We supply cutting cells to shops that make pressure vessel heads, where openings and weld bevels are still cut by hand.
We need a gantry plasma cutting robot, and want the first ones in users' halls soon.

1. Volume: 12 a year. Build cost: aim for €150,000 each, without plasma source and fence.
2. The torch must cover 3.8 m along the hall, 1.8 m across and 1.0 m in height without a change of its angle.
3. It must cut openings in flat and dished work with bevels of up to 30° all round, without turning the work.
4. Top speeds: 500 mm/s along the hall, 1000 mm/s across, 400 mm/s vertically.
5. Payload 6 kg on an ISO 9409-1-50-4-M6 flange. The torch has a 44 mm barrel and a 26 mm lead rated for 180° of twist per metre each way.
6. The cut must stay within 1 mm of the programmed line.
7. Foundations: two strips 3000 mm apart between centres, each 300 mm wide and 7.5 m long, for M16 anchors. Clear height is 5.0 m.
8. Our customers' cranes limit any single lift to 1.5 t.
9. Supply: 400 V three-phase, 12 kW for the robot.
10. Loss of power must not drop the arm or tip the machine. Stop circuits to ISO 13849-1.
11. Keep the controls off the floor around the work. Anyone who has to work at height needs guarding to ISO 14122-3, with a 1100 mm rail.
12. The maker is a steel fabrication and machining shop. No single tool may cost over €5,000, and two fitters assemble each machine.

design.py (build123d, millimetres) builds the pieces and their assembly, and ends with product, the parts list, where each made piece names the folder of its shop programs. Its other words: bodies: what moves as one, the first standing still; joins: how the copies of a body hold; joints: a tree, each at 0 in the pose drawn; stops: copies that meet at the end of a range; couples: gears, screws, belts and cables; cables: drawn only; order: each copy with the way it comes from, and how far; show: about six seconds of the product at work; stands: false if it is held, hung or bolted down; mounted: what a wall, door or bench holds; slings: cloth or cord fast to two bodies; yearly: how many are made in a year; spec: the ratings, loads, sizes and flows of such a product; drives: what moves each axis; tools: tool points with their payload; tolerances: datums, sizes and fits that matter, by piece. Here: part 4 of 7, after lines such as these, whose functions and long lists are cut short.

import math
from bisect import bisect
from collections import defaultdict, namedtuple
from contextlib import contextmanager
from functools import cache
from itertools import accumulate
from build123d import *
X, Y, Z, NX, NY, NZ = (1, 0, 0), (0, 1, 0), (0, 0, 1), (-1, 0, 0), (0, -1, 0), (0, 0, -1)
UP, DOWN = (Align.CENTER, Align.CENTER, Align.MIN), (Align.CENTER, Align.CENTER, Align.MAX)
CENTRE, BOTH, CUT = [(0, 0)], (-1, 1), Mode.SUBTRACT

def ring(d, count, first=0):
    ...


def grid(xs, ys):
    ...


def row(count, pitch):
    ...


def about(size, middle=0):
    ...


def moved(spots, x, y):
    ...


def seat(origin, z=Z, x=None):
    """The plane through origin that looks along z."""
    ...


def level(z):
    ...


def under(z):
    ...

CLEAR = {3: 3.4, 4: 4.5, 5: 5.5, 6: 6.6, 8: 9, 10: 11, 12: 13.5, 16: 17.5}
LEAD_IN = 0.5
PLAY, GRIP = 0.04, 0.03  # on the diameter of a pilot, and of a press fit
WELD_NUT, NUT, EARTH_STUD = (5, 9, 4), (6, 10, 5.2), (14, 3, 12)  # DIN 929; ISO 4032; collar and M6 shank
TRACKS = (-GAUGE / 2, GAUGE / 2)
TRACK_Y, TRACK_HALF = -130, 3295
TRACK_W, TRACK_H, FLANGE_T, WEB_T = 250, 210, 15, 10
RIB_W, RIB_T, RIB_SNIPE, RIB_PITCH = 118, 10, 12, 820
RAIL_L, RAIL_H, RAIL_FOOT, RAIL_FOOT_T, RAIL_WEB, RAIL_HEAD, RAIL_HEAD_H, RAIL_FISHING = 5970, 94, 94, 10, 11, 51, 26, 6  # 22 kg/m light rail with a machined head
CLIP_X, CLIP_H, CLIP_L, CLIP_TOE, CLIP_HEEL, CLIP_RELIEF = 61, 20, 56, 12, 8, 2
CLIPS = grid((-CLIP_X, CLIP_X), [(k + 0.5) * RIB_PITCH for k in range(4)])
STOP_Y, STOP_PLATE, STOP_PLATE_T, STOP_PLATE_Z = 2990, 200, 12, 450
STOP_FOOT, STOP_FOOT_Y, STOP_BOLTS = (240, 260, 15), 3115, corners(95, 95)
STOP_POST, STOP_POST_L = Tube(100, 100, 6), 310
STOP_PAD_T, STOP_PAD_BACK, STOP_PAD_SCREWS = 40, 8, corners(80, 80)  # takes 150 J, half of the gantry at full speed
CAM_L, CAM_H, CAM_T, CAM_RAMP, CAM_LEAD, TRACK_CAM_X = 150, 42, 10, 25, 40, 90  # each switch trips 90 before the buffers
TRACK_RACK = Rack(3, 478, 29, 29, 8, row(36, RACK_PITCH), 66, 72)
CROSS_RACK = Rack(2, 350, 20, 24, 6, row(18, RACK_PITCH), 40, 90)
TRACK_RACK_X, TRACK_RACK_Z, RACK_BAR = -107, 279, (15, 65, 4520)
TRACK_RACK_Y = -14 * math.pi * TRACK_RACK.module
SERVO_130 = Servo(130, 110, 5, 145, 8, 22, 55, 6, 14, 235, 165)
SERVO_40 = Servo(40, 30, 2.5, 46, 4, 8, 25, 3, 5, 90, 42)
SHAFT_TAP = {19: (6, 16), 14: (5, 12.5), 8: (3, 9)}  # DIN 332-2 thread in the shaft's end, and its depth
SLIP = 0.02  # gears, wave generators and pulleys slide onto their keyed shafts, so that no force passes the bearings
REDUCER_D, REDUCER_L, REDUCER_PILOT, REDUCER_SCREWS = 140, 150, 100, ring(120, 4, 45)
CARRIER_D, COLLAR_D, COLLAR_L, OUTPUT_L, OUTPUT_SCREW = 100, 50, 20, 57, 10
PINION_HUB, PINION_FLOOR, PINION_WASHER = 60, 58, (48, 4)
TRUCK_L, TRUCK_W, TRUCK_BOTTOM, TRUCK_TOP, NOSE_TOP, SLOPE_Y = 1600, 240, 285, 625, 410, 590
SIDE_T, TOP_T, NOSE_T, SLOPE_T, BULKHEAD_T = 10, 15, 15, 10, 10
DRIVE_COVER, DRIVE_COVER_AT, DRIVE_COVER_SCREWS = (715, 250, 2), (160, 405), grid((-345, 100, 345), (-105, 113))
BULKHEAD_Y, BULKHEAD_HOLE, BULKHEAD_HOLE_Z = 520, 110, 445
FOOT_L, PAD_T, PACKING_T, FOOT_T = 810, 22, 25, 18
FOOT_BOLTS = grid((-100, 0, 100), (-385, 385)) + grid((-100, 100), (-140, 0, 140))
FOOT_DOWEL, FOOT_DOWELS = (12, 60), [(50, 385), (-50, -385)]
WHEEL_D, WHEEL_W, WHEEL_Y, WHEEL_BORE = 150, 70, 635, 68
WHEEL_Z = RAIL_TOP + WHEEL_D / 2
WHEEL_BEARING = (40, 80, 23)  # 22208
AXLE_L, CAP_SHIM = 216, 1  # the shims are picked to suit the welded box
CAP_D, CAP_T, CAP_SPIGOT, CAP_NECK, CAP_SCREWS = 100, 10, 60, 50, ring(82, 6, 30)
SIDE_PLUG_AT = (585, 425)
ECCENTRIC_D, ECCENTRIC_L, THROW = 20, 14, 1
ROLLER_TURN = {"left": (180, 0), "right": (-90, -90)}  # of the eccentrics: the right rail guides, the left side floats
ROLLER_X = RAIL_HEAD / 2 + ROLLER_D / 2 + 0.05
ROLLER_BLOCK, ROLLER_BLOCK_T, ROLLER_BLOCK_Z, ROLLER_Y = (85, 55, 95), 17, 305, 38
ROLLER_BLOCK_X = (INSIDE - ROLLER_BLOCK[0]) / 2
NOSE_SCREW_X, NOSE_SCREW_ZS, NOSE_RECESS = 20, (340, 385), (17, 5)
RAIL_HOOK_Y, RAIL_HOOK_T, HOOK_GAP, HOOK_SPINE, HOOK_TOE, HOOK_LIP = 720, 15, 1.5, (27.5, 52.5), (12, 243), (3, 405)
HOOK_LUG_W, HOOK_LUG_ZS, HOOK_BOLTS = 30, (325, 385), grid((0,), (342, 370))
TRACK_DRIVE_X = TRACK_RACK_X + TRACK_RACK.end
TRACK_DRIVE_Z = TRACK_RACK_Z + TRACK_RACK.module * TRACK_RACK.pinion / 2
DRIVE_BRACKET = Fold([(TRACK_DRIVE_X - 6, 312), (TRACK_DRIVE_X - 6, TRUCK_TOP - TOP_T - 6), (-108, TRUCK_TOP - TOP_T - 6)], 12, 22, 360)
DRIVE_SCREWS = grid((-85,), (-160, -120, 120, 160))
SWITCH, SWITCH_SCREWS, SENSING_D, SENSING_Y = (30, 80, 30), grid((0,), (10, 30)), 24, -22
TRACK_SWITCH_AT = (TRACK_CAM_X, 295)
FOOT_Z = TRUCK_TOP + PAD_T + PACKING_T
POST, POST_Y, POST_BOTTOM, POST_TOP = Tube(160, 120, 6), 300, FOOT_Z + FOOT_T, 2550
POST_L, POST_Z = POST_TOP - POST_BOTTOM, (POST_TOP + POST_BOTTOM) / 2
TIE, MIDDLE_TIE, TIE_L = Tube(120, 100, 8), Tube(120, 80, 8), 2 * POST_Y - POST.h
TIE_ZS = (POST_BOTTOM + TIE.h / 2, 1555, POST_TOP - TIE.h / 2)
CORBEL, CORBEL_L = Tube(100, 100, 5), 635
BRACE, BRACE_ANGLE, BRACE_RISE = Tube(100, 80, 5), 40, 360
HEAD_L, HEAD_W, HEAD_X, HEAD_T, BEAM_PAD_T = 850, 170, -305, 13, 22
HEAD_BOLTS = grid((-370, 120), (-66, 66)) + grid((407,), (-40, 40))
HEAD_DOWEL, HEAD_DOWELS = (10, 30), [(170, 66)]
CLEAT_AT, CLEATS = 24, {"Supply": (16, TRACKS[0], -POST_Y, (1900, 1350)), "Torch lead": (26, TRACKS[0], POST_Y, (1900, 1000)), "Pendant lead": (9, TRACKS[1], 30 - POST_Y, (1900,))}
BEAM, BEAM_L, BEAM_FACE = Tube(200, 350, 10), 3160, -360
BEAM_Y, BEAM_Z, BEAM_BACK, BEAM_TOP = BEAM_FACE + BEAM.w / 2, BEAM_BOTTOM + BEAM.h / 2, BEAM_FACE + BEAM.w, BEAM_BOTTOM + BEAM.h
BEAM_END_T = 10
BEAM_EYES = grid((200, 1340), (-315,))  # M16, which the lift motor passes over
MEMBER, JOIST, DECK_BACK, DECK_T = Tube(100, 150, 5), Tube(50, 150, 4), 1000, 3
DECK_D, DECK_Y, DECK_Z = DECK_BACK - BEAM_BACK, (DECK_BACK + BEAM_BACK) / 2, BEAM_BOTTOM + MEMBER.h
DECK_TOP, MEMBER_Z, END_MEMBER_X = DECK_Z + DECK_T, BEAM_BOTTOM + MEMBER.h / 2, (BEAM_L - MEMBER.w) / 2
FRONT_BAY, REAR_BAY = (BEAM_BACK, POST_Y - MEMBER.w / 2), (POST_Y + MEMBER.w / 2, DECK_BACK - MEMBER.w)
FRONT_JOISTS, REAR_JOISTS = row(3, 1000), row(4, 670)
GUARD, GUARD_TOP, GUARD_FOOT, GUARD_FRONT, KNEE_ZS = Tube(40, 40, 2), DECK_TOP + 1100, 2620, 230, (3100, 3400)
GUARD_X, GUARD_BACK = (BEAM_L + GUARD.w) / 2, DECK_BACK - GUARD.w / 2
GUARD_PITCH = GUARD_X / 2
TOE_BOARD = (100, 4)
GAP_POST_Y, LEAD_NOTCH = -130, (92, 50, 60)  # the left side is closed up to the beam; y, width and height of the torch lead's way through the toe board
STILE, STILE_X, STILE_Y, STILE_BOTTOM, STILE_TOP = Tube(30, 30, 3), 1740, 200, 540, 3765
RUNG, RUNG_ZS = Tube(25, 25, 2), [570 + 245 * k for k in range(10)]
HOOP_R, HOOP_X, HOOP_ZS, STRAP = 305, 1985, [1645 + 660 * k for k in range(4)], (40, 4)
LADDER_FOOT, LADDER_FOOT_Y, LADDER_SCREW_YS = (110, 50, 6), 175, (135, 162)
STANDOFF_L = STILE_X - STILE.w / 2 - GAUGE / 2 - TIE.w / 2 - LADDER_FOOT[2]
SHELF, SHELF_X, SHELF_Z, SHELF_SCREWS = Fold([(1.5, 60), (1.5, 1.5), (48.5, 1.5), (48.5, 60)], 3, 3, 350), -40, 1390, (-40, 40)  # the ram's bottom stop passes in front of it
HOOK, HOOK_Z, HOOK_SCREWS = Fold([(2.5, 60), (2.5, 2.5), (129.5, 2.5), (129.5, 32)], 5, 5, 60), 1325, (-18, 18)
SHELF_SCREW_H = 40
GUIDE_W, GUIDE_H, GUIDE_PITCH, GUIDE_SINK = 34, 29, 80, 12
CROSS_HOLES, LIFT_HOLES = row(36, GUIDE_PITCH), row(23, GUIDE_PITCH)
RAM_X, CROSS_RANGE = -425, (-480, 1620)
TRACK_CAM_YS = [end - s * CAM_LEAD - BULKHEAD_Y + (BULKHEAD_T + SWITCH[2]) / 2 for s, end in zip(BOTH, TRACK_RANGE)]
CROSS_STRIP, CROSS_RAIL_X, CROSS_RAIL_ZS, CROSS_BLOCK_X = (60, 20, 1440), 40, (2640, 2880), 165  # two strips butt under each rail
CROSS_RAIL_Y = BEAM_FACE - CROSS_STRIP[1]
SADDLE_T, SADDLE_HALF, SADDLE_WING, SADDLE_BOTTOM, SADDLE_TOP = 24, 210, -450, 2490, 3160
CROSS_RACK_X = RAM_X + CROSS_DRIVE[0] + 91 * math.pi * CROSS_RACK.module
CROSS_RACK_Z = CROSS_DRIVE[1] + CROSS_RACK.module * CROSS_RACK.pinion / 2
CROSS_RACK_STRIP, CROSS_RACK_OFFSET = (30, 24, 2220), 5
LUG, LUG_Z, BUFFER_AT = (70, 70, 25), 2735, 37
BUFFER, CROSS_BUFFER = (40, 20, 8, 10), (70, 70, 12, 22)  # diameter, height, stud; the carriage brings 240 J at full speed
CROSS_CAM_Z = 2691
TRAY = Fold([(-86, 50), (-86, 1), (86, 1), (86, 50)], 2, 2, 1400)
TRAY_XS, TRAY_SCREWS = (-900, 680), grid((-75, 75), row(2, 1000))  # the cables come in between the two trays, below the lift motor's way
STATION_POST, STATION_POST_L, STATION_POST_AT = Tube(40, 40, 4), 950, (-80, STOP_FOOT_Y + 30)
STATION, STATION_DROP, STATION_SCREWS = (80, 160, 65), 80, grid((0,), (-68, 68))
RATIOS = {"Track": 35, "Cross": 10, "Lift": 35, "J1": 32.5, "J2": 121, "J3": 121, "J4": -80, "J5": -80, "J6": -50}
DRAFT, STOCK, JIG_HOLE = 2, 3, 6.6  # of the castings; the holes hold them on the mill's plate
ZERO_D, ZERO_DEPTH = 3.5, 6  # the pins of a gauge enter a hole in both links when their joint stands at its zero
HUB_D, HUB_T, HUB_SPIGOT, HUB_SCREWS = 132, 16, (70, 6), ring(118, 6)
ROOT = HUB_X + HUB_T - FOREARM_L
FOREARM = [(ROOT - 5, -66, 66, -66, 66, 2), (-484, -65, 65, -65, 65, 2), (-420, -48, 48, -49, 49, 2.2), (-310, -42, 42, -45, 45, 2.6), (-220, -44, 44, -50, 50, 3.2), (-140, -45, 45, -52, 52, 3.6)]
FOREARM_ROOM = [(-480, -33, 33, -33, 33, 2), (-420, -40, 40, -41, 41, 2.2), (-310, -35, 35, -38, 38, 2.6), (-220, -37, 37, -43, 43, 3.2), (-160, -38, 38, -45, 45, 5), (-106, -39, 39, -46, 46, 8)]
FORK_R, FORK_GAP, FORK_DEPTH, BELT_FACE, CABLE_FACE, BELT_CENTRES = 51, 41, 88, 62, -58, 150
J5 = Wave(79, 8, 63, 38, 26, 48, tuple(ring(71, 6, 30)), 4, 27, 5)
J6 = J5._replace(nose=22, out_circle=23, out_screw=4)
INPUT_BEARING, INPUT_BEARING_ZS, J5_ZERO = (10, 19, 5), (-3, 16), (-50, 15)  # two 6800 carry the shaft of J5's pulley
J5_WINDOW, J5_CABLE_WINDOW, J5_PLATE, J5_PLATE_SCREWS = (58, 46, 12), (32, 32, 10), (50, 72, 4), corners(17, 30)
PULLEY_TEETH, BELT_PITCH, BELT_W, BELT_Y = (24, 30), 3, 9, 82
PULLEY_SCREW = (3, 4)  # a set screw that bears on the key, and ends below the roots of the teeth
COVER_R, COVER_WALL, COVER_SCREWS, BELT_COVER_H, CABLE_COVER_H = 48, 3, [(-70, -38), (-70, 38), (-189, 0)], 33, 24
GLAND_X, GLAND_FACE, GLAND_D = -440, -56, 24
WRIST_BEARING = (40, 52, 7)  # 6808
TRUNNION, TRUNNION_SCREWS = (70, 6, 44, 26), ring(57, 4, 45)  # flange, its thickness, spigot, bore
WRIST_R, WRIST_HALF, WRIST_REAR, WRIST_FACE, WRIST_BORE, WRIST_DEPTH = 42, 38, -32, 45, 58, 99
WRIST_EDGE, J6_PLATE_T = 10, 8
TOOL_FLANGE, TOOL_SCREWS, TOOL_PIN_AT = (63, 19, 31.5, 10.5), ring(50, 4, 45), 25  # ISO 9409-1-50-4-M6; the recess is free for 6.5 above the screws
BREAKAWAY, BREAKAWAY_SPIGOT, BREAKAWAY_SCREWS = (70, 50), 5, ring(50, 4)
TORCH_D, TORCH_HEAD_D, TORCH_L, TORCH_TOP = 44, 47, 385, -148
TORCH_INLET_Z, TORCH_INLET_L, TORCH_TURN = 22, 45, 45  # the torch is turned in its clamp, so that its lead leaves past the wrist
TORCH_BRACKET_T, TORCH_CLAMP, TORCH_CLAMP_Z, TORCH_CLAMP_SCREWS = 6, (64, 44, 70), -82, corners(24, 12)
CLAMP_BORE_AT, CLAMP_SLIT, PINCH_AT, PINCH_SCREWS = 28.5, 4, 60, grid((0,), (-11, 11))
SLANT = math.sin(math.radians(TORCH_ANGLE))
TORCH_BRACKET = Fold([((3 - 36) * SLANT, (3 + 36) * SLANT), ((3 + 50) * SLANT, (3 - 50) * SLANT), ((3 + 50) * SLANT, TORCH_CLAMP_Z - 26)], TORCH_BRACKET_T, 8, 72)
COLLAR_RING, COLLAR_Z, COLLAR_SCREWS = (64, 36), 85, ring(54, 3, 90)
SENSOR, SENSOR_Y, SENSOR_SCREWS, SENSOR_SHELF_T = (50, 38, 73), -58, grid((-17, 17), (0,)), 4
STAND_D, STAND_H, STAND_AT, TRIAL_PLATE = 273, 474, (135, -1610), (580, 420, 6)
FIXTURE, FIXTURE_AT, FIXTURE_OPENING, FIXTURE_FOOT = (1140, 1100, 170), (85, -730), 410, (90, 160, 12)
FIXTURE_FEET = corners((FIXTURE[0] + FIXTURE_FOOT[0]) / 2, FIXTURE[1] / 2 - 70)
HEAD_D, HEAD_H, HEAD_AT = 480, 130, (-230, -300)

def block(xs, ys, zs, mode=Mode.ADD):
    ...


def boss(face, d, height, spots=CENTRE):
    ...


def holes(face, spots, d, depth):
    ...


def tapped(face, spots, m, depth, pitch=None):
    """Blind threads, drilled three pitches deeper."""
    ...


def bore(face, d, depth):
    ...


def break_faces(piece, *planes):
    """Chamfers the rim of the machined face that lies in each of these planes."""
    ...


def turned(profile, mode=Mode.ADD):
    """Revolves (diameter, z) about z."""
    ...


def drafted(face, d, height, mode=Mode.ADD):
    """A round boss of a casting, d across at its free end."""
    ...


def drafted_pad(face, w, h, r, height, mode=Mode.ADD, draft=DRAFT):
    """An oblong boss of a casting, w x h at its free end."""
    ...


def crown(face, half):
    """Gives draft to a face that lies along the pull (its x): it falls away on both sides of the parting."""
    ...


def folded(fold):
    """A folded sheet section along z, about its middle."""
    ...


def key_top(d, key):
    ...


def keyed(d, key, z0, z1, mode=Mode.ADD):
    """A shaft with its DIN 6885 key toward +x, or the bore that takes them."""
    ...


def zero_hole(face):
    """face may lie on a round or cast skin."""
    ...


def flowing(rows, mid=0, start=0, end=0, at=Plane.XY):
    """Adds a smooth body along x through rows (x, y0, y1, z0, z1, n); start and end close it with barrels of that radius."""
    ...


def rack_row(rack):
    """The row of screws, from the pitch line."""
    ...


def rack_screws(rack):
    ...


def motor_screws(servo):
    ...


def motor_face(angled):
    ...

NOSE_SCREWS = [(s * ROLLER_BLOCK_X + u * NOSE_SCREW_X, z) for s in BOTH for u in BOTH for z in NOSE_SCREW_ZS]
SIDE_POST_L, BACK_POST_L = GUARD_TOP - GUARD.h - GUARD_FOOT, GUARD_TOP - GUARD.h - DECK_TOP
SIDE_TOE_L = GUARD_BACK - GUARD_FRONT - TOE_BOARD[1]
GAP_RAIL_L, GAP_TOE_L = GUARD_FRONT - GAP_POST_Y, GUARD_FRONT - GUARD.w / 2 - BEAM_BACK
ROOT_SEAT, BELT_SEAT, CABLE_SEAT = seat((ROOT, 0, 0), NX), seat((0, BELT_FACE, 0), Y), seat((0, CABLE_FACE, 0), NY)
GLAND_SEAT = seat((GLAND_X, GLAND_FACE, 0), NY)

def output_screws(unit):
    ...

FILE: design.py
@cache
def forearm_pattern():
    with BuildPart() as outer:
        flowing(FOREARM, at=Plane.XZ)
        crown(ROOT_SEAT.offset(STOCK + 1), HUB_D / 2 + 2)
        for way, reach in ((Y, BELT_FACE), (NY, -CABLE_FACE)):
            grow = (BELT_FACE - reach) * math.tan(math.radians(DRAFT))
            drafted_pad(seat((-BELT_CENTRES / 2, 0, 0), way), BELT_CENTRES + 2 * (FORK_R - 1 + grow), 2 * (FORK_R - 1 + grow), FORK_R - 2 + grow, reach + STOCK)
        drafted(seat((GLAND_X, -30, 0), NY), 36, STOCK - GLAND_FACE - 30)
    return outer.part


@cache
def forearm_core():
    with BuildPart() as core:
        flowing(FOREARM_ROOM, at=Plane.XZ)
        boss(seat((ROOT - 40, 0, 0), X), HUB_SPIGOT[0] - 2 * STOCK, 90)
        for way, size in ((Y, J5_WINDOW), (NY, J5_CABLE_WINDOW)):
            drafted_pad(seat((-BELT_CENTRES, 0, 0), way), *size, 90)
    return core.part


@cache
def forearm_fork_core():
    with BuildPart() as core:
        with BuildSketch():
            with Locations((0, 0)):
                RectangleRounded(2 * FORK_DEPTH, 2 * FORK_GAP, 10)
        extrude(amount=FORK_R + 25, both=True)
    return core.part


@cache
def make_forearm():
    with BuildPart() as forearm:
        add(forearm_pattern())
        add([forearm_core(), forearm_fork_core()], mode=CUT)
        holes(ROOT_SEAT.offset(10), CENTRE, HUB_D + 20, 10)
        bore(ROOT_SEAT, HUB_SPIGOT[0], HUB_SPIGOT[1] + 2)
        tapped(ROOT_SEAT, HUB_SCREWS, 5, 16)
        for face, d, spots in ((BELT_SEAT, J5.body, J5.spots), (CABLE_SEAT, TRUNNION[2], TRUNNION_SCREWS)):
            with Locations(face), Locations((-BELT_CENTRES / 2, 0)):
                Box(BELT_CENTRES + 2 * FORK_R + 4, 2 * FORK_R + 4, 10, align=UP, mode=CUT)
            bore(face, d, 25)
            tapped(face, [*spots, *COVER_SCREWS], 4, 9)
        tapped(BELT_SEAT, moved(J5_PLATE_SCREWS, -BELT_CENTRES, 0), 4, 9)
        holes(GLAND_SEAT.offset(2 * STOCK), CENTRE, 40, 2 * STOCK)
        holes(GLAND_SEAT, CENTRE, GLAND_D, 30)
        holes(CABLE_SEAT, [J5_ZERO], ZERO_D, -CABLE_FACE - FORK_GAP)
        break_faces(forearm, BELT_SEAT, CABLE_SEAT)
    return forearm.part


@cache
def make_j5_motor_plate():
    """Its slots tension the belt."""
    with BuildPart() as plate:
        with BuildSketch():
            RectangleRounded(*J5_PLATE[:2], 4)
            Circle(SERVO_40.pilot / 2 + 0.2, mode=CUT)
            with Locations(*J5_PLATE_SCREWS):
                SlotCenterToCenter(3, CLEAR[4], mode=CUT)
        extrude(amount=J5_PLATE[2])
        holes(level(J5_PLATE[2]), motor_screws(SERVO_40), 4, J5_PLATE[2])
    return plate.part


def pulley_d(teeth):
    return teeth * BELT_PITCH / math.pi - 0.76


def pulley_tap(teeth):
    """The set screw's thread, from between the teeth to the keyway."""
    r = pulley_d(teeth) / 2
    return seat((r, 0, 0), X), CENTRE, PULLEY_SCREW[0], r - key_top(SERVO_40.shaft, SERVO_40.key)


@cache
def make_pulley(teeth):
    with BuildPart() as pulley:
        d, half = pulley_d(teeth), BELT_W / 2 + 0.5
        turned([(0, -half - 1), (d + 5, -half - 1), (d + 5, -half), (d, -half), (d, half), (d + 5, half), (d + 5, half + 1), (0, half + 1)])
        keyed(SERVO_40.shaft + SLIP, SERVO_40.key, -half - 1, half + 1, CUT)
        holes(*pulley_tap(teeth))
    return pulley.part


@cache
def make_belt():
    with BuildPart() as belt:
        with BuildSketch():
            for grow, mode in ((1.5, Mode.ADD), (0, CUT)):
                small, large = (pulley_d(teeth) / 2 + grow for teeth in PULLEY_TEETH)
                lean = math.asin((large - small) / BELT_CENTRES)
                touch = lambda x, r, s: (x - r * math.sin(lean), s * r * math.cos(lean))
                with BuildLine():
                    for s in BOTH:
                        Line(touch(-BELT_CENTRES, small, s), touch(0, large, s))
                    ThreePointArc(touch(0, large, 1), (large, 0), touch(0, large, -1))
                    ThreePointArc(touch(-BELT_CENTRES, small, 1), (-BELT_CENTRES - small, 0), touch(-BELT_CENTRES, small, -1))
                make_face(mode=mode)
        extrude(amount=BELT_W / 2, both=True)
    return belt.part


def forearm_cover(height):
    with BuildPart() as cover:
        for inset, mode in ((0, Mode.ADD), (COVER_WALL, CUT)):
            with BuildSketch():
                with Locations((-BELT_CENTRES / 2, 0)):
                    SlotCenterToCenter(BELT_CENTRES, 2 * (COVER_R - inset))
            shell = extrude(amount=height - inset, mode=Mode.PRIVATE)
            add(shell.fillet(12 - inset, shell.faces().sort_by(Axis.Z)[-1].edges()), mode=mode)
        boss(level(0), 13, height - 4, COVER_SCREWS)
        for x, y in COVER_SCREWS[:2]:
            boss(level(0), 9, height - 2.5, [(x, y * 0.9)])
        holes(level(height), COVER_SCREWS, CLEAR[4], height)
        holes(level(height), COVER_SCREWS, 8, height - 5)
    return cover.part


@cache
def make_belt_cover():
    return forearm_cover(BELT_COVER_H)


@cache
def make_cable_cover():
    return forearm_cover(CABLE_COVER_H)


@cache
def make_trunnion():
    """The bearing slides on its journal, 1 short of the shoulder, so that the reducer alone locates the wrist."""
    d, t, spigot, way = TRUNNION
    shoulder, end, journal = -CABLE_FACE - WRIST_HALF - 1, CABLE_FACE + WRIST_HALF - WRIST_BEARING[2], WRIST_BEARING[0] - 0.02
    with BuildPart() as trunnion:
        turned([(way + 2, t), (d - 1, t), (d, t - 0.5), (d, 0), (spigot - PLAY, 0), (spigot - PLAY, 0.5 - shoulder), (spigot - 1, -shoulder), (journal, -shoulder),
                (journal, end + 0.5), (journal - 1, end), (way, end), (way, t - 1)])
        holes(level(t), TRUNNION_SCREWS, CLEAR[4], t)
    return trunnion.part


def wrist_outline():
    with BuildLine(Plane.XZ) as outline:
        Polyline((WRIST_REAR, -WRIST_R), (WRIST_FACE, -WRIST_R), (WRIST_FACE, WRIST_R), (WRIST_REAR, WRIST_R))
        ThreePointArc((WRIST_REAR, WRIST_R), (WRIST_REAR - WRIST_R, 0), (WRIST_REAR, -WRIST_R))
    return outline.wire()


@cache
def make_wrist():
    drive_side, cable_side, front = seat((0, WRIST_HALF, 0), Y), seat((0, -WRIST_HALF, 0), NY), seat((WRIST_FACE, 0, 0), X)
    profile = Face(wrist_outline())
    with BuildPart() as wrist:
        extrude(profile, amount=WRIST_HALF, both=True)
        fillet(wrist.faces().filter_by(Axis.Y).edges().filter_by(lambda edge: edge.center().X < WRIST_FACE - 1), WRIST_EDGE)
        break_faces(wrist, front)
        bore(front, WRIST_BORE, WRIST_DEPTH)
        tapped(front, J6.spots, J6.screw, 11)
        bore(drive_side, J5.out, 2)
        holes(drive_side, output_screws(J5), CLEAR[J5.out_screw], 12)
        bore(cable_side, WRIST_BEARING[1] - GRIP / 2, WRIST_BEARING[2])
        holes(cable_side, CENTRE, 47, 22)
        holes(cable_side, CENTRE, 38, WRIST_HALF + WRIST_BORE / 2 + 1)
        zero_hole(seat((J5_ZERO[0], -WRIST_HALF, J5_ZERO[1]), NY))
        zero_hole(seat((WRIST_FACE - 21, 0, WRIST_R)))
    return wrist.part


@cache
def make_j6_motor_plate():
    with BuildPart() as plate:
        d = WRIST_BORE - PLAY
        turned([(SERVO_40.pilot + 1, -3), (d - 1, -3), (d, -2.5), (d, 0), (J6.d, 0), (J6.d, J6_PLATE_T), (J6.pilot + 1, J6_PLATE_T), (J6.pilot, J6_PLATE_T - LEAD_IN),
                (J6.pilot, J6_PLATE_T - 4.5), (SERVO_40.pilot, J6_PLATE_T - 4.5), (SERVO_40.pilot, -2.5)])
        holes(level(J6_PLATE_T), J6.spots, CLEAR[J6.screw], J6_PLATE_T)
        holes(under(-3), ring(SERVO_40.circle, 4, 45), 4, J6_PLATE_T + 3)
    return plate.part


@cache
def make_tool_flange():
    d, t, recess, deep = TOOL_FLANGE
    with BuildPart() as flange:
        turned([(12, 2), (J6.out, 2), (J6.out, LEAD_IN), (J6.out + 1, 0), (d - 1, 0), (d, 0.5), (d, t - 0.5), (d - 1, t), (recess + 1, t), (recess, t - LEAD_IN), (recess, t - deep), (12, t - deep)])
        holes(level(t), output_screws(J6), CLEAR[J6.out_screw], t)
        holes(level(t), TOOL_SCREWS, 6, t)
        holes(level(t), [(TOOL_PIN_AT, 0)], 6, t)
        zero_hole(seat((0, d / 2, t / 2), Y))
    return flange.part


@cache
def make_breakaway():
    d, length = BREAKAWAY
    with BuildPart() as mount:
        turned([(0, -BREAKAWAY_SPIGOT), (TOOL_FLANGE[2] - 1, -BREAKAWAY_SPIGOT), (TOOL_FLANGE[2] - PLAY, 0.5 - BREAKAWAY_SPIGOT), (TOOL_FLANGE[2] - PLAY, 0), (d - 2, 0), (d, 1), (d, 28), (d - 4, 30),
                (d - 4, 36), (d, 38), (d, length - 1), (d - 2, length), (0, length)])
        boss(level(-6), 5.98, 6, [(TOOL_PIN_AT, 0)])
        holes(level(length), TOOL_SCREWS, CLEAR[6], length)
        holes(level(length), TOOL_SCREWS, 11, length - 10)
        holes(level(length), BREAKAWAY_SCREWS, 6, 13)
    return mount.part


@cache
def make_torch_bracket():
    upright = TORCH_BRACKET.line[1][0] + TORCH_BRACKET_T / 2
    with BuildPart() as bracket:
        folded(TORCH_BRACKET)
        holes(seat((TORCH_BRACKET_T * SLANT, TORCH_BRACKET_T * SLANT, 0), (SLANT, SLANT, 0), Z), BREAKAWAY_SCREWS, CLEAR[6], TORCH_BRACKET_T)
        holes(seat((upright, TORCH_CLAMP_Z, 0), X, Z), TORCH_CLAMP_SCREWS, CLEAR[6], TORCH_BRACKET_T)
    return bracket.part


@cache
def make_torch_clamp():
    """A slit collar on the torch's axis; two screws draw it shut."""
    w, h, deep = TORCH_CLAMP
    side = seat((PINCH_AT - CLAMP_BORE_AT, w / 2, 0), Y)
    with BuildPart() as clamp:
        with BuildSketch() as outline:
            with Locations((deep / 2 - CLAMP_BORE_AT, 0)):
                Rectangle(deep, w)
            fillet(outline.vertices().group_by(Axis.X)[-1], 3)
        extrude(amount=h / 2, both=True)
        bore(level(h / 2), TORCH_D + PLAY, h)
        block((0, deep), about(CLAMP_SLIT), about(h), CUT)
        holes(side, PINCH_SCREWS, 6, w)
        holes(side, PINCH_SCREWS, CLEAR[6], w / 2)
        tapped(seat((-CLAMP_BORE_AT, 0, 0), NX), TORCH_CLAMP_SCREWS, 6, 13)
    return clamp.part


@cache
def make_torch_body():
    """The shoulder of its head stops on the clamp, so that a changed torch has its tip in the same place."""
    head = TORCH_CLAMP_Z - TORCH_CLAMP[1] / 2 - TORCH_TOP
    with BuildPart() as torch:
        turned([(0, 0), (TORCH_D - 6, 0), (TORCH_HEAD_D, 4), (TORCH_HEAD_D, head), (TORCH_D, head), (TORCH_D, TORCH_L - 95), (TORCH_D - 3, TORCH_L - 93), (TORCH_D - 3, TORCH_L - 88),
                (TORCH_D - 1, TORCH_L - 86), (TORCH_D - 1, TORCH_L - 40), (30, TORCH_L - 40), (30, TORCH_L - 28), (0, TORCH_L - 28)])
        boss(seat((0, 0, TORCH_INLET_Z), NX), 34, TORCH_INLET_L)
    return torch.part


@cache
def make_torch_shield():
    with BuildPart() as shield:
        turned([(30, TORCH_L - 40), (38, TORCH_L - 40), (38, TORCH_L - 22), (14, TORCH_L), (4, TORCH_L), (4, TORCH_L - 3), (30, TORCH_L - 26)])
    return shield.part


@cache
def make_sensor_collar():
    d, h = COLLAR_RING
    with BuildPart() as collar:
        turned([(TORCH_D + 1.1, 0), (d - 2, 0), (d, 1), (d, h - 1), (d - 2, h), (TORCH_D + 1.1, h), (TORCH_D + 0.1, h - LEAD_IN), (TORCH_D + 0.1, LEAD_IN)])
        tapped(level(h), COLLAR_SCREWS, 4, 9)
        holes(seat((-d / 2, 0, h / 2), NX), CENTRE, 6, d / 2)
    return collar.part


@cache
def make_sensor_shelf():
    with BuildPart() as shelf:
        with BuildSketch():
            with Locations((0, -34)):
                SlotOverall(132, COLLAR_RING[0] + 2, rotation=90)
            Circle(TORCH_D / 2 + 0.5, mode=CUT)
            with Locations((0, SENSOR_Y)):
                Circle(10, mode=CUT)
        extrude(amount=SENSOR_SHELF_T)
        holes(level(SENSOR_SHELF_T), COLLAR_SCREWS + moved(SENSOR_SCREWS, 0, SENSOR_Y), CLEAR[4], SENSOR_SHELF_T)
    return shelf.part


@cache
def make_sensor_hood():
    """Keeps spatter off the sensor's window."""
    with BuildPart() as hood:
        with BuildSketch():
            with Locations((0, -8)):
                RectangleRounded(SENSOR[0], SENSOR[1] + 20, 12)
            Circle(10, mode=CUT)
        extrude(amount=COLLAR_RING[1])
        holes(level(COLLAR_RING[1]), SENSOR_SCREWS, CLEAR[4], COLLAR_RING[1])
    return hood.part


@cache
def make_range_sensor():
    with BuildPart() as sensor:
        with BuildSketch():
            RectangleRounded(*SENSOR[:2], 8)
        extrude(amount=-SENSOR[2])
        fillet(sensor.faces().sort_by(Axis.Z)[0].edges(), 3)
        holes(level(0), CENTRE, 18, 2)
        holes(level(0), SENSOR_SCREWS, 4, 8)
    return sensor.part


# ---------------------------------------------------------------- The work between the tracks


@cache
def make_pipe_stand():
    with BuildPart() as stand:
        turned([(STAND_D - 12, 0), (STAND_D, 0), (STAND_D, STAND_H), (STAND_D - 12, STAND_H)])
    return stand.part


@cache
def make_trial_plate():
    with BuildPart() as plate:
        Box(*TRIAL_PLATE, align=UP)
    return plate.part


@cache
def make_work_frame():
    w, deep, high = FIXTURE
    with BuildPart() as frame:
        Box(w, deep, high, align=UP)
        block(about(w - 72), about(deep - 72), (0, high - 5), CUT)
        for s in BOTH:
            block((s * (w / 2 - 30), s * w / 2), about(deep - 160), (8, high - 8), CUT)
            block(about(w - 160), (s * (deep / 2 - 30), s * deep / 2), (8, high - 8), CUT)
        for x, y in FIXTURE_FEET:
            with BuildSketch(seat((x, y, FIXTURE_FOOT[2]), (0, -x, 0), (x, 0, 0))):
                Polygon((-45, 0), (40, 0), (-45, high - 22), align=None)
            extrude(amount=4, both=True)
        holes(level(high), [(-70, 110)], FIXTURE_OPENING, 5)
    return frame.part


@cache
def make_frame_foot():
    with BuildPart() as foot:
        Box(*FIXTURE_FOOT, align=UP)
    return foot.part


@cache
def make_dished_head():
    with BuildPart() as head:
        with BuildSketch(Plane.XZ):
            Ellipse(HEAD_D / 2, HEAD_H)
            Ellipse(HEAD_D / 2 - 6, HEAD_H - 6, mode=CUT)
            Rectangle(HEAD_D, HEAD_D, align=Align.MIN, mode=Mode.INTERSECT)
        revolve(axis=Axis.Z)
    return head.part


# ---------------------------------------------------------------- Places, bodies and order of assembly

AT, BODIES, FASTENERS = defaultdict(list), defaultdict(list), {}
JOINS, JOINTS, COUPLES, DRIVES, ORDER = [], [], [], [], []
BENCH = [ORDER]
CAP, HEX, BUTTON, SUNK, SET = "ISO4762", "ISO4017", "ISO7380", "ISO10642", "ISO4026"
SCREW_NAMES = {CAP: "Cap screw", HEX: "Hexagon bolt", BUTTON: "Button screw", SUNK: "Countersunk screw", SET: "Set screw"}


def at(origin, z=Z, x=None):
    return Location(seat(origin, z, x))


def point(frame, *spot):
    return [round(v, 3) + 0.0 for v in (frame * Pos(*spot)).position]


def heading(frame, way=Z):
    return [round(v, 6) + 0.0 for v in (frame * Pos(*way)).position - frame.position]


def copy_of(name, body, place):
    AT[name].append(place)
    BODIES[body].append(f"{name}-{len(AT[name])}")
    return BODIES[body][-1]


def step(copies, frame, way, travel):
    """way is a direction in frame, or a list of straight moves outward."""
    move = {"path": [heading(frame, leg) for leg in way]} if isinstance(way, list) else {"from": heading(frame, way), "travel": travel}
    BENCH[-1].append({"put": copies, **move})


def put(name, body, places, way=Z, travel=150):
    """Fits copies that don't touch each other; each comes from way, in its own coordinates."""
    copies, alike = [copy_of(name, body, place) for place in places], defaultdict(list)
    for copy, place in zip(copies, places):
        alike[tuple(heading(place, way[0] if isinstance(way, list) else way))].append((copy, place))
    for pairs in alike.values():
        step([copy for copy, _ in pairs], pairs[0][1], way, travel)
    return copies


def unit(parts, way=Z, travel=150):
    """Fits the parts (name, body, place) of a bought unit in one step."""
    copies = [copy_of(*part) for part in parts]
    step(copies, parts[0][2], way, travel)
    return copies

@contextmanager
def aside(name, frame=Pos(), way=Z, travel=300):
    """What is fitted inside is built on the bench, and then goes in as one."""
    BENCH.append([])
    yield
    steps = BENCH.pop()
    BENCH[-1].append({"group": name, "steps": steps})
    step([f"@{name}"], frame, way, travel)


def screws(body, face, spots, m, length, standard=CAP, way=Z, lock=False):
    name = f"{SCREW_NAMES[standard]} M{m}x{length}" + ", thread lock" * (lock or standard == BUTTON or length < 3 * m)
    FASTENERS[name] = {"bought": f"{standard} M{m}x{length}", "finish": "blackened steel" if standard in (CAP, SET) else "zinc steel"}
    return put(name, body, [face * Pos(*spot) for spot in spots], way, length + 5)


def top(frame, z):
    return frame * Pos(0, 0, z)


def back(frame, z=0):
    return frame * Location(under(z))


def join(kind, copies, others):
    JOINS.extend([copy, other, kind] for copy in copies for other in others)


def weld(copies, others):
    """MAG fillet welds; weld nuts and studs are resistance welded."""
    join("weld", copies, others)


def weld_nuts(body, face, spots, host, way=Z):
    weld(put("Weld nut M5", body, [face * Pos(*spot) for spot in spots], way, 15), host)


def dowels(body, face, spots, size, host, way=Z):
    """Driven in flush with face."""
    d, length = size
    join("press", put(f"Dowel {d}x{length}", body, [face * Pos(*spot, -length) for spot in spots], way, length + 5), host)


def earth_stud(place, host):
    weld(put("Earth stud", "gantry", [place], Z, 30), host)
    put("Nut M6", "gantry", [top(place, EARTH_STUD[1])], Z, 20)


def hinge(name, on, frame, moves=None, **more):
    JOINTS.append({"name": name, "type": "hinge", "on": on, "moves": moves or name, "at": point(frame), "axis": heading(frame), **more})


def servo(name, size, on, face, body, screw_l):
    """A motor on its flange, turning the joint of that body."""
    motor = unit([(f"{name} stator", on, face), (f"{name} rotor", body, face)], NZ, size.shaft_l + 60)
    screws(on, back(face, -size.flange), motor_screws(size), size.screw, screw_l)
    hinge(body, on, face)
    return motor


def on_shaft(name, body, place, size, end, screw_l, standard=CAP):
    """An input gear or a wave generator slides onto the motor's keyed shaft; a screw in the shaft's end holds it."""
    part, = put(name, body, [place], Z, 50)
    screws(body, top(place, end), CENTRE, SHAFT_TAP[size.shaft][0], screw_l, standard, lock=True)
    return part


def fit_pulley(name, body, place):
    wheel, (m, length) = put(name, body, [place], Z, 30), PULLEY_SCREW
    screws(body, place * at((key_top(SERVO_40.shaft, SERVO_40.key) + length, 0, 0), X), CENTRE, m, length, SET)
    return wheel


def gearhead(kind, axis, on, flange, angled):
    """A planetary reducer with its motor."""
    face = flange * Location(motor_face(angled))
    _, output, sun = unit([(f"{kind} reducer housing", on, flange), (f"{kind} reducer output", f"{axis} pinion", flange), (f"{kind} reducer sun gear", f"{axis} motor", face)])
    motor = servo("Gantry servo", SERVO_130, on, face, f"{axis} motor", 30)
    join("press", [sun], motor[1:])  # by the sun gear's clamping hub
    hinge(f"{axis} pinion", on, flange)
    COUPLES.append({"follows": f"{axis} motor", "drive": f"{axis} pinion", "ratio": RATIOS[kind], "between": [sun, output], "unit": True})
    return motor


def pinion(kind, axis, joint, flange, rack, rack_copy, sense):
    """Splined on the reducer's shaft and held by a washer."""
    wheel = put(f"{kind} pinion", f"{axis} pinion", [flange], Z, 60)
    put("Pinion washer", f"{axis} pinion", [top(flange, PINION_FLOOR)], Z, 30)
    screws(f"{axis} pinion", top(flange, PINION_FLOOR + PINION_WASHER[1]), CENTRE, OUTPUT_SCREW, 25)
    COUPLES.append({"follows": f"{axis} pinion", "drive": joint, "ratio": sense * 360 / (math.pi * rack.module * rack.pinion), "between": [*wheel, rack_copy]})


def limit_switch(body, place, screw_l=35, way=Z, name="Limit switch"):
    put(name, body, [place], way, 50)
    screws(body, top(place, SWITCH[2] - 6), SWITCH_SCREWS, 5, screw_l, way=way)


def guide_rail(name, body, place, spots, screw_l):
    put(name, body, [place], Z, 60)
    screws(body, top(place, GUIDE_H - GUIDE_SINK), grid(spots, (0,)), 8, screw_l)


def screwed_rack(name, body, place, rack, length):
    copy, = put(name, body, [place], Z, 60)
    screws(body, top(place, rack.width - rack.screw - 1), rack_screws(rack), rack.screw, length)
    return copy


def fit_track(side, x):
    middle = Pos(x, TRACK_Y, 0)
    halves, joined = [middle * Rot(0, 0, turn) for turn in (180, 0)], []
    with aside(f"{side} track beam"):
        for k, half in enumerate(halves):
            along = half * Pos(0, TRACK_HALF / 2, 0)
            foot = put("Track foot", "tracks", [along])
            web = put("Track web", "tracks", [top(along, FLANGE_T)])
            flange = put("Track flange", "tracks", [top(along, TRACK_H - FLANGE_T)])
            weld(web, foot + flange)
            joined.append((foot, web, flange))
        for near, far in zip(*joined):
            weld(near, far)
        for y in row(9, RIB_PITCH):
            ribs = put("Track rib", "tracks", [middle * at((s * (WEB_T + RIB_W) / 2, y, TRACK_H / 2), Y, (s, 0, 0)) for s in BOTH], X)
            weld(ribs, [copy for part in joined[y > 0] for copy in part])
        flanges = [flange for *_, flange in joined]
        weld(put("Rack bar", "tracks", [at((x + TRACK_RACK_X - RACK_BAR[0], TRACK_RACK_Y, TRACK_H + RACK_BAR[1] / 2), X, Z)], X), flanges[0] + flanges[1])
        for y, flange in zip(TRACK_CAM_YS, flanges):
            weld(put("Limit cam", "tracks", [at((x + TRACK_CAM_X, y, TRACK_H), X, Y)], Y), flange)
    rail, = put("Running rail", "tracks", [top(middle, TRACK_H)])
    clips = [half * Pos(u, v, TRACK_H) * Rot(0, 0, 180 * (u < 0)) for half in halves for u, v in CLIPS]
    put("Rail clip", "tracks", clips)
    screws("tracks", top(middle, TRACK_H + CLIP_H), CLIPS + [(-u, -v) for u, v in CLIPS], 12, 35, HEX)
    place = at((x + TRACK_RACK_X, TRACK_RACK_Y, TRACK_RACK_Z), X, Y)
    rack, = put("Track rack", "tracks", [place], Y)
    screws("tracks", place * at((0, 0, -RACK_BAR[0]), NZ, NX), rack_screws(TRACK_RACK), 8, 30)
    for end, half in zip(("near", "far"), halves):
        deck, post_y = TRACK_H + STOP_FOOT[2], STOP_Y + STOP_PLATE_T + STOP_POST.h / 2
        with aside(f"{side} {end} stop"):
            foot = put("Stop foot", "tracks", [half * Pos(0, STOP_FOOT_Y, TRACK_H)])
            post = put("Stop post", "tracks", [half * Pos(0, post_y, deck + STOP_POST_L / 2)])
            weld(post, foot + put("Stop plate", "tracks", [half * at((0, STOP_Y + STOP_PLATE_T, STOP_PLATE_Z), NY)]))
            weld(put("Stop gusset", "tracks", [half * at((0, post_y + STOP_POST.h / 2, deck), X, Y)], X), foot + post)
            if (side, end) == ("left", "near"):
                weld(put("Station post", "tracks", [half * Pos(*STATION_POST_AT, deck + STATION_POST_L / 2)]), foot)
        screws("tracks", half * Pos(0, STOP_FOOT_Y, deck), STOP_BOLTS, 12, 30, HEX)
        face = half * at((0, STOP_Y, STOP_PLATE_Z), NY)
        put("Stop pad", "tracks", [face], Z, 50)
        screws("tracks", top(face, STOP_PAD_BACK), STOP_PAD_SCREWS, 10, 20)
    if side == "left":
        put("Stop station", "tracks", [STATION_SEAT], Z, 50)
        screws("tracks", top(STATION_SEAT, 10), STATION_SCREWS, 5, 16)
    return rail, rack


def fit_truck(side, x, rail, rack):
    truck = Pos(x, 0, 0)
    ends = {"front": truck, "rear": truck * Rot(0, 0, 180)}
    wall = lambda s: truck * at((s * (TRUCK_W - SIDE_T) / 2 - SIDE_T / 2, 0, 0), X, Y)
    with aside(f"{side} end carriage", travel=400):
        sides = put("Truck drive side", "gantry", [wall(-1)])
        lid = put("Truck top", "gantry", [top(truck, TRUCK_TOP - TOP_T)])
        bulkheads = [put(name, "gantry", [end * at((0, -BULKHEAD_Y, 0), NY)], NY, 350)[0] for name, end in zip(("Truck bulkhead", "Rear bulkhead"), ends.values())]
        noses = put("Truck nose", "gantry", [end * at((0, -TRUCK_L / 2, 0), NY) for end in ends.values()])
        for nose, end in zip(noses, ends.values()):
            weld(put("Hook lug", "gantry", [end * Pos(0, -RAIL_HOOK_Y, 0)], NZ), [nose])
        slopes = put("Truck slope", "gantry", [end * at((0, -(TRUCK_L / 2 + SLOPE_Y) / 2, (TRUCK_TOP + NOSE_TOP) / 2), (0, NOSE_TOP - TRUCK_TOP, TRUCK_L / 2 - SLOPE_Y)) for end in ends.values()])
        sides += put("Truck outer side" if x > 0 else "Truck inner side", "gantry", [wall(1)])
        pad = put("Truck pad", "gantry", [top(truck, TRUCK_TOP)])
        weld(lid + bulkheads + noses + slopes + pad, sides)
        limit_switch("gantry", truck * at((TRACK_SWITCH_AT[0], BULKHEAD_T / 2 - BULKHEAD_Y, TRACK_SWITCH_AT[1]), Y, NX), way=[(0, 0, 45), (0, -150, 0)], name="Track limit switch")
        for name, end in ends.items():
            for k, (s, turn) in enumerate(zip(BOTH, ROLLER_TURN[side]), 1):
                place, roller = end * Pos(s * ROLLER_X, NOSE_T + ROLLER_Y - TRUCK_L / 2, ROLLER_BLOCK_Z) * Rot(0, 0, turn) * Pos(THROW, 0, 0), f"{side} {name} roller {k}"
                with aside(roller, way=NZ, travel=150):
                    put("Roller block", "gantry", [end * Pos(s * ROLLER_BLOCK_X, NOSE_T - TRUCK_L / 2, ROLLER_BLOCK_Z)])
                    unit([("Roller stud", "gantry", place), ("Roller ring", roller, place)], NZ, 60)
                    put("Roller nut", "gantry", [top(place, ROLLER_BLOCK_T)], Z, 100)
                hinge(roller, "gantry", place)
            screws("gantry", end * at((0, NOSE_RECESS[1] - TRUCK_L / 2, 0), NY), NOSE_SCREWS, 8, 25, BUTTON)
            hub, wheel = truck * at((0, WHEEL_Y * (1 if name == "rear" else -1), WHEEL_Z), X), f"{side} {name} wheel"
            with aside(wheel, way=NZ, travel=200):
                tyre = put("Wheel", wheel, [hub])
                for frame in (hub, back(hub)):
                    place = top(frame, WHEEL_W / 2 - WHEEL_BEARING[2])
                    join("press", unit([("Wheel bearing outer ring", wheel, place), ("Wheel bearing inner ring", "gantry", place)], Z, 40)[:1], tyre)
                put("Axle", "gantry", [hub], Z, 160)
            for frame in (hub, back(hub)):
                put("Cap shim", "gantry", [top(frame, TRUCK_W / 2)], Z, 20)
                put("Axle cap", "gantry", [top(frame, TRUCK_W / 2 + CAP_SHIM)], Z, 100)
                screws("gantry", top(frame, TRUCK_W / 2 + CAP_SHIM + CAP_T), CAP_SCREWS + CENTRE, 8, 20)
            for s in BOTH:
                screws("gantry", end * at((s * TRUCK_W / 2, -SIDE_PLUG_AT[0], SIDE_PLUG_AT[1]), (s, 0, 0)), CENTRE, 8, 16)
            hinge(wheel, "gantry", hub)
            COUPLES.append({"follows": wheel, "drive": "track", "between": [*tyre, rail], "friction": True})
        flange, axis = at((x + TRACK_DRIVE_X, 0, TRACK_DRIVE_Z), NX, NY), f"{side} track"
        with aside(f"{axis} drive", way=NZ, travel=350):
            motor = gearhead("Track", axis, "gantry", flange, angled=True)
            put("Drive bracket", "gantry", [truck * at((0, 0, 0), NY)], NX, 80)
            screws("gantry", top(flange, DRIVE_BRACKET.t), REDUCER_SCREWS, 10, 30)
            pinion("Track", axis, "track", flange, TRACK_RACK, rack, 1)
        screws("gantry", back(truck, TRUCK_TOP - TOP_T - DRIVE_BRACKET.t), DRIVE_SCREWS, 10, 25)
    # The portal lifts a pair of wheels at about 3 m/s2. The controller keeps to 2, in an emergency stop too; the brakes alone give 3.5 when the power fails,
    # and the buffers more. The hooks then hold it on the rails, with up to 6 kN each.
    for end in ends.values():
        for s in BOTH:
            place = end * at((0, -RAIL_HOOK_Y, 0), (0, -s, 0), (s, 0, 0))
            put("Rail hook", "gantry", [place], [(RAIL_HEAD / 2 + 1 - HOOK_TOE[0], 0, 0), (0, 400, 0)])
            screws("gantry", place * at((HOOK_SPINE[1], 0, 0), X, NZ), HOOK_BOLTS, 8, 50, way=[(0, 0, 140), (0, 400, 0)])
    cover = truck * at((-TRUCK_W / 2 - DRIVE_COVER[2], *DRIVE_COVER_AT), X)
    put("Drive cover", "gantry", [cover], NZ, 50)
    screws("gantry", back(cover), [(y, -z) for y, z in DRIVE_COVER_SCREWS], 6, 12, BUTTON)
    DRIVES.append({"joint": "track", "by": motor, "rated": 2080, "peak": 6240, "speed": 500, "brake": True})
    return pad


def fit_leg(side, x, pad):
    """The left leg is the right one turned round."""
    leg, a = Pos(x, 0, 0) * Rot(0, 0, 180 * (x < 0)), math.radians(BRACE_ANGLE)
    put("Leg packing", "gantry", [top(leg, FOOT_Z - PACKING_T)])
    with aside(f"{side} leg"):
        foot, posts = put("Leg foot", "gantry", [top(leg, FOOT_Z)]), []
        for y in (-POST_Y, POST_Y):
            posts += put("Pendant post" if x > 0 > y else "Post", "gantry", [leg * Pos(0, y, POST_Z)])
        weld(posts, foot)
        for name, z in zip(("Leg tie", "Middle tie", "Leg tie"), TIE_ZS):
            weld(put(name, "gantry", [leg * at((0, 0, z), Y)], X, 200), posts)
        for post, y in zip(posts, (-POST_Y, POST_Y)):
            corbel = put("Corbel", "gantry", [leg * at((-(POST.w + CORBEL_L) / 2, y, POST_TOP - CORBEL.h / 2), NX)])
            middle = (-(POST.w + BRACE_RISE / math.tan(a)) / 2, y, POST_TOP - CORBEL.h - BRACE_RISE / 2)
            weld(corbel, [post])
            weld(put("Knee brace", "gantry", [leg * at(middle, (-math.cos(a), 0, math.sin(a)), (math.sin(a), 0, math.cos(a)))], NX), [post] + corbel)
            weld(put("Leg head", "gantry", [leg * Pos(HEAD_X, y, POST_TOP)]), [post] + corbel)
        for name, (_, leg_x, y, zs) in CLEATS.items():
            if leg_x == x:
                weld(put(f"{name} clamp", "gantry", [at((x - POST.w / 2, y, z), NX) for z in zs], Z, 60), [posts[x * y > 0]])
    for spot in FOOT_DOWELS:
        dowels("gantry", top(leg, POST_BOTTOM), [spot], FOOT_DOWEL, pad, [(0, 0, 65), (0, spot[1], 0)])
    for u, v in FOOT_BOLTS:
        screws("gantry", top(leg, POST_BOTTOM), [(u, v)], 16, 60, way=[(0, 0, 65), (2 * u, 0 if u else v, 0)])
    return [leg * Pos(HEAD_X, y, POST_TOP) for y in (-POST_Y, POST_Y)]


def fit_guard(members, deck):
    rails, corners_ = [], []
    for s, member in zip(BOTH, members):
        posts = put("Guard side post", "gantry", [Pos(s * GUARD_X, y, GUARD_FOOT + SIDE_POST_L / 2) for y in (GUARD_FRONT, GUARD_BACK)], (s, 0, 0))
        across = lambda z: at((s * GUARD_X, (GUARD_FRONT + GUARD_BACK) / 2, z), NY)
        rails += put("Guard side rail", "gantry", [across(GUARD_TOP - GUARD.h / 2)], Y)
        weld(posts, [member, rails[-1]])
        weld(put("Side knee rail", "gantry", [across(z) for z in KNEE_ZS], X), posts)
        corners_.append(posts[1])
        if s < 0:
            post = put("Guard side post", "gantry", [Pos(-GUARD_X, GAP_POST_Y, GUARD_FOOT + SIDE_POST_L / 2)], NX)
            rail = put("Gap rail", "gantry", [at((-GUARD_X, (GUARD_FRONT + GAP_POST_Y - GUARD.w) / 2, GUARD_TOP - GUARD.h / 2), NY)], Y)
            weld(post, [member] + rail)
            weld(rail, rails[-1:])
            weld(put("Gap knee rail", "gantry", [at((-GUARD_X, (GUARD_FRONT + GAP_POST_Y) / 2, z), NY) for z in KNEE_ZS], X), post + posts[:1])
    posts = put("Guard back post", "gantry", [Pos(x, GUARD_BACK, DECK_TOP + BACK_POST_L / 2) for x in row(3, GUARD_PITCH)])
    weld(posts, deck)
    weld(put("Guard back rail", "gantry", [at((0, GUARD_BACK, GUARD_TOP - GUARD.h / 2), X)], Y), rails + posts)
    posts = [corners_[0], *posts, corners_[1]]
    for k, x in enumerate(row(4, GUARD_PITCH)):
        weld(put("Back knee rail", "gantry", [at((x, GUARD_BACK, z), X) for z in KNEE_ZS], X), posts[k:k + 2])
    toe_z = DECK_TOP + TOE_BOARD[0] / 2
    weld(put("Back toe board", "gantry", [at((0, GUARD_BACK - GUARD.w / 2, toe_z), NY, Z)]), deck + posts[1:-1])
    weld(put("Side toe board", "gantry", [at((s * BEAM_L / 2, GUARD_FRONT + (SIDE_TOE_L - GUARD.w) / 2, toe_z), (-s, 0, 0), Z) for s in BOTH]), deck)
    weld(put("Gap toe board", "gantry", [at((-BEAM_L / 2, BEAM_BACK + GAP_TOE_L / 2, toe_z), X, Z)]), deck)


def fit_bridge(heads):
    on_face = lambda x, z: at((x, BEAM_FACE, z), NY, Z)
    lugs_x, pads = (RAM_X + CROSS_RANGE[0] + SADDLE_WING - CROSS_BUFFER[1], RAM_X + CROSS_RANGE[1] + SADDLE_HALF + CROSS_BUFFER[1]), []
    with aside("bridge"):
        beam = put("Beam", "gantry", [at((0, BEAM_Y, BEAM_Z), X)])
        members = put("End member", "gantry", [at((s * END_MEMBER_X, DECK_Y, MEMBER_Z), NY) for s in BOTH], NZ)
        cross = put("Cross member", "gantry", [at((0, y, MEMBER_Z), X) for y in (POST_Y, DECK_BACK - MEMBER.w / 2)], Y, 200)
        weld(members, beam + cross)
        weld(put("Front joist", "gantry", [at((x, sum(FRONT_BAY) / 2, MEMBER_Z), NY) for x in FRONT_JOISTS], Y, 200), beam + cross[:1])
        weld(put("Rear joist", "gantry", [at((x, sum(REAR_BAY) / 2, MEMBER_Z), NY) for x in REAR_JOISTS], Y, 200), cross)
        deck = put("Deck", "gantry", [Pos(0, 0, DECK_Z)], Z, 250)
        weld(deck, members + cross + beam)
        for head in heads:
            pads.append(put("Beam pad", "gantry", [top(head, HEAD_T)], NZ))
            weld(pads[-1], beam if head.position.Y < 0 else cross[:1])
        for s in BOTH:
            weld(put("Cross strip", "gantry", [on_face(CROSS_RAIL_X + s * CROSS_STRIP[2] / 2, z) for z in CROSS_RAIL_ZS]), beam)
        weld(put("Cross rack strip", "gantry", [on_face(CROSS_RACK_X, CROSS_RACK_Z - rack_row(CROSS_RACK) + CROSS_RACK_OFFSET)]), beam)
        weld(put("Stop lug", "gantry", [at((x + s * LUG[2] / 2, BEAM_FACE, LUG_Z), X, Z) for s, x in zip(BOTH, lugs_x)], Y), beam)
        weld(put("Beam limit cam", "gantry", [at((RAM_X + end - s * CAM_LEAD, BEAM_FACE, CROSS_CAM_Z), NZ) for s, end in zip(BOTH, CROSS_RANGE)], Y), beam)
        for s in BOTH:
            weld(put("Beam end", "gantry", [at((s * (BEAM_L + BEAM_END_T) / 2, 0, 0), X)], (0, 0, s)), beam)
        fit_guard(members, deck)
    for head, pad in zip(heads, pads):
        dowels("gantry", back(head), [(x, -y) for x, y in HEAD_DOWELS], HEAD_DOWEL, pad, [(0, 0, 35), (0, -200, 0)])
        screws("gantry", back(head), HEAD_BOLTS, 12, 30, way=[(0, 0, 135), (0, 200, 0)])
    put("Cross buffer", "gantry", [at((x, BEAM_FACE - BUFFER_AT, LUG_Z), (-s, 0, 0)) for s, x in zip(BOTH, lugs_x)], Z, 30)
    for z in CROSS_RAIL_ZS:
        guide_rail("Cross rail", "gantry", at((CROSS_RAIL_X, CROSS_RAIL_Y, z), NY), CROSS_HOLES, 30)
    for x in TRAY_XS:
        tray = at((x, BEAM_Y, BEAM_TOP), X)
        put("Chain tray", "gantry", [tray], Y)
        screws("gantry", tray * at((0, TRAY.t, 0), Y), TRAY_SCREWS, 6, 10, BUTTON)
    put("Eye bolt M16", "gantry", [Pos(*spot, BEAM_TOP + TRAY.t) for spot in BEAM_EYES], Z, 60)
    return screwed_rack("Cross rack", "gantry", at((CROSS_RACK_X, BEAM_FACE - CROSS_RACK_STRIP[1], CROSS_RACK_Z), NY, NX), CROSS_RACK, 25)


def fit_ladder():
    feet = {s: [at((TRACKS[1] + TIE.w / 2, s * LADDER_FOOT_Y, z), X, (0, s, 0)) for z in TIE_ZS] for s in BOTH}
    with aside("ladder", way=X):
        stiles = put("Stile", "gantry", [Pos(STILE_X, s * STILE_Y, (STILE_TOP + STILE_BOTTOM) / 2) for s in BOTH])
        weld(put("Rung", "gantry", [at((STILE_X, 0, z), NY) for z in RUNG_ZS], NX), stiles)
        hoops = put("Hoop", "gantry", [Pos(HOOP_X, 0, z) for z in HOOP_ZS], X)
        weld(hoops, stiles)
        weld(put("Cage strap", "gantry", [at((HOOP_X, s * (HOOP_R + STRAP[1] / 2), (HOOP_ZS[0] + HOOP_ZS[-1]) / 2), (0, s, 0)) for s in BOTH]), hoops)
        for s, stile in zip(BOTH, stiles):
            for z, foot in zip(TIE_ZS, feet[s]):
                standoff = put("Ladder standoff", "gantry", [at((STILE_X - (STILE.w + STANDOFF_L) / 2, s * STILE_Y, z), X)], NZ)
                weld(standoff, [stile] + put("Ladder foot", "gantry", [foot], NZ))
        weld(put("Exit gate", "gantry", [Pos(STILE_X - STILE.w / 2, 0, 0)]), stiles[1:])  # by its hinges
    for z in TIE_ZS:
        screws("gantry", at((TRACKS[1] + TIE.w / 2 + LADDER_FOOT[2], 0, z), X), [(s * y, 0) for s in BOTH for y in LADDER_SCREW_YS], 8, 16, way=[(0, 0, 35), (0, -60 if z > POST_Z else 60, 0), (-400, 0, 0)])


def fit_pendant():
    shelf, hook = at((TRACKS[1] + SHELF_X, -POST_Y - POST.h / 2, SHELF_Z), NX, NY), at((TRACKS[1] + POST.w / 2, -POST_Y, HOOK_Z), NY)
    for name, place, fold, spots in (("Pendant shelf", shelf, SHELF, [SHELF_X - x for x in SHELF_SCREWS]), ("Pendant hook", hook, HOOK, HOOK_SCREWS)):
        channel = put(name, "gantry", [place], X, 60)
        screws("gantry", place * at((fold.t, SHELF_SCREW_H, 0), X), grid((0,), spots), 6, 12, BUTTON)
    join("rests", put("Pendant", "gantry", [PENDANT_AT], [(0, 0, 29), (120, 0, 0)]), channel)
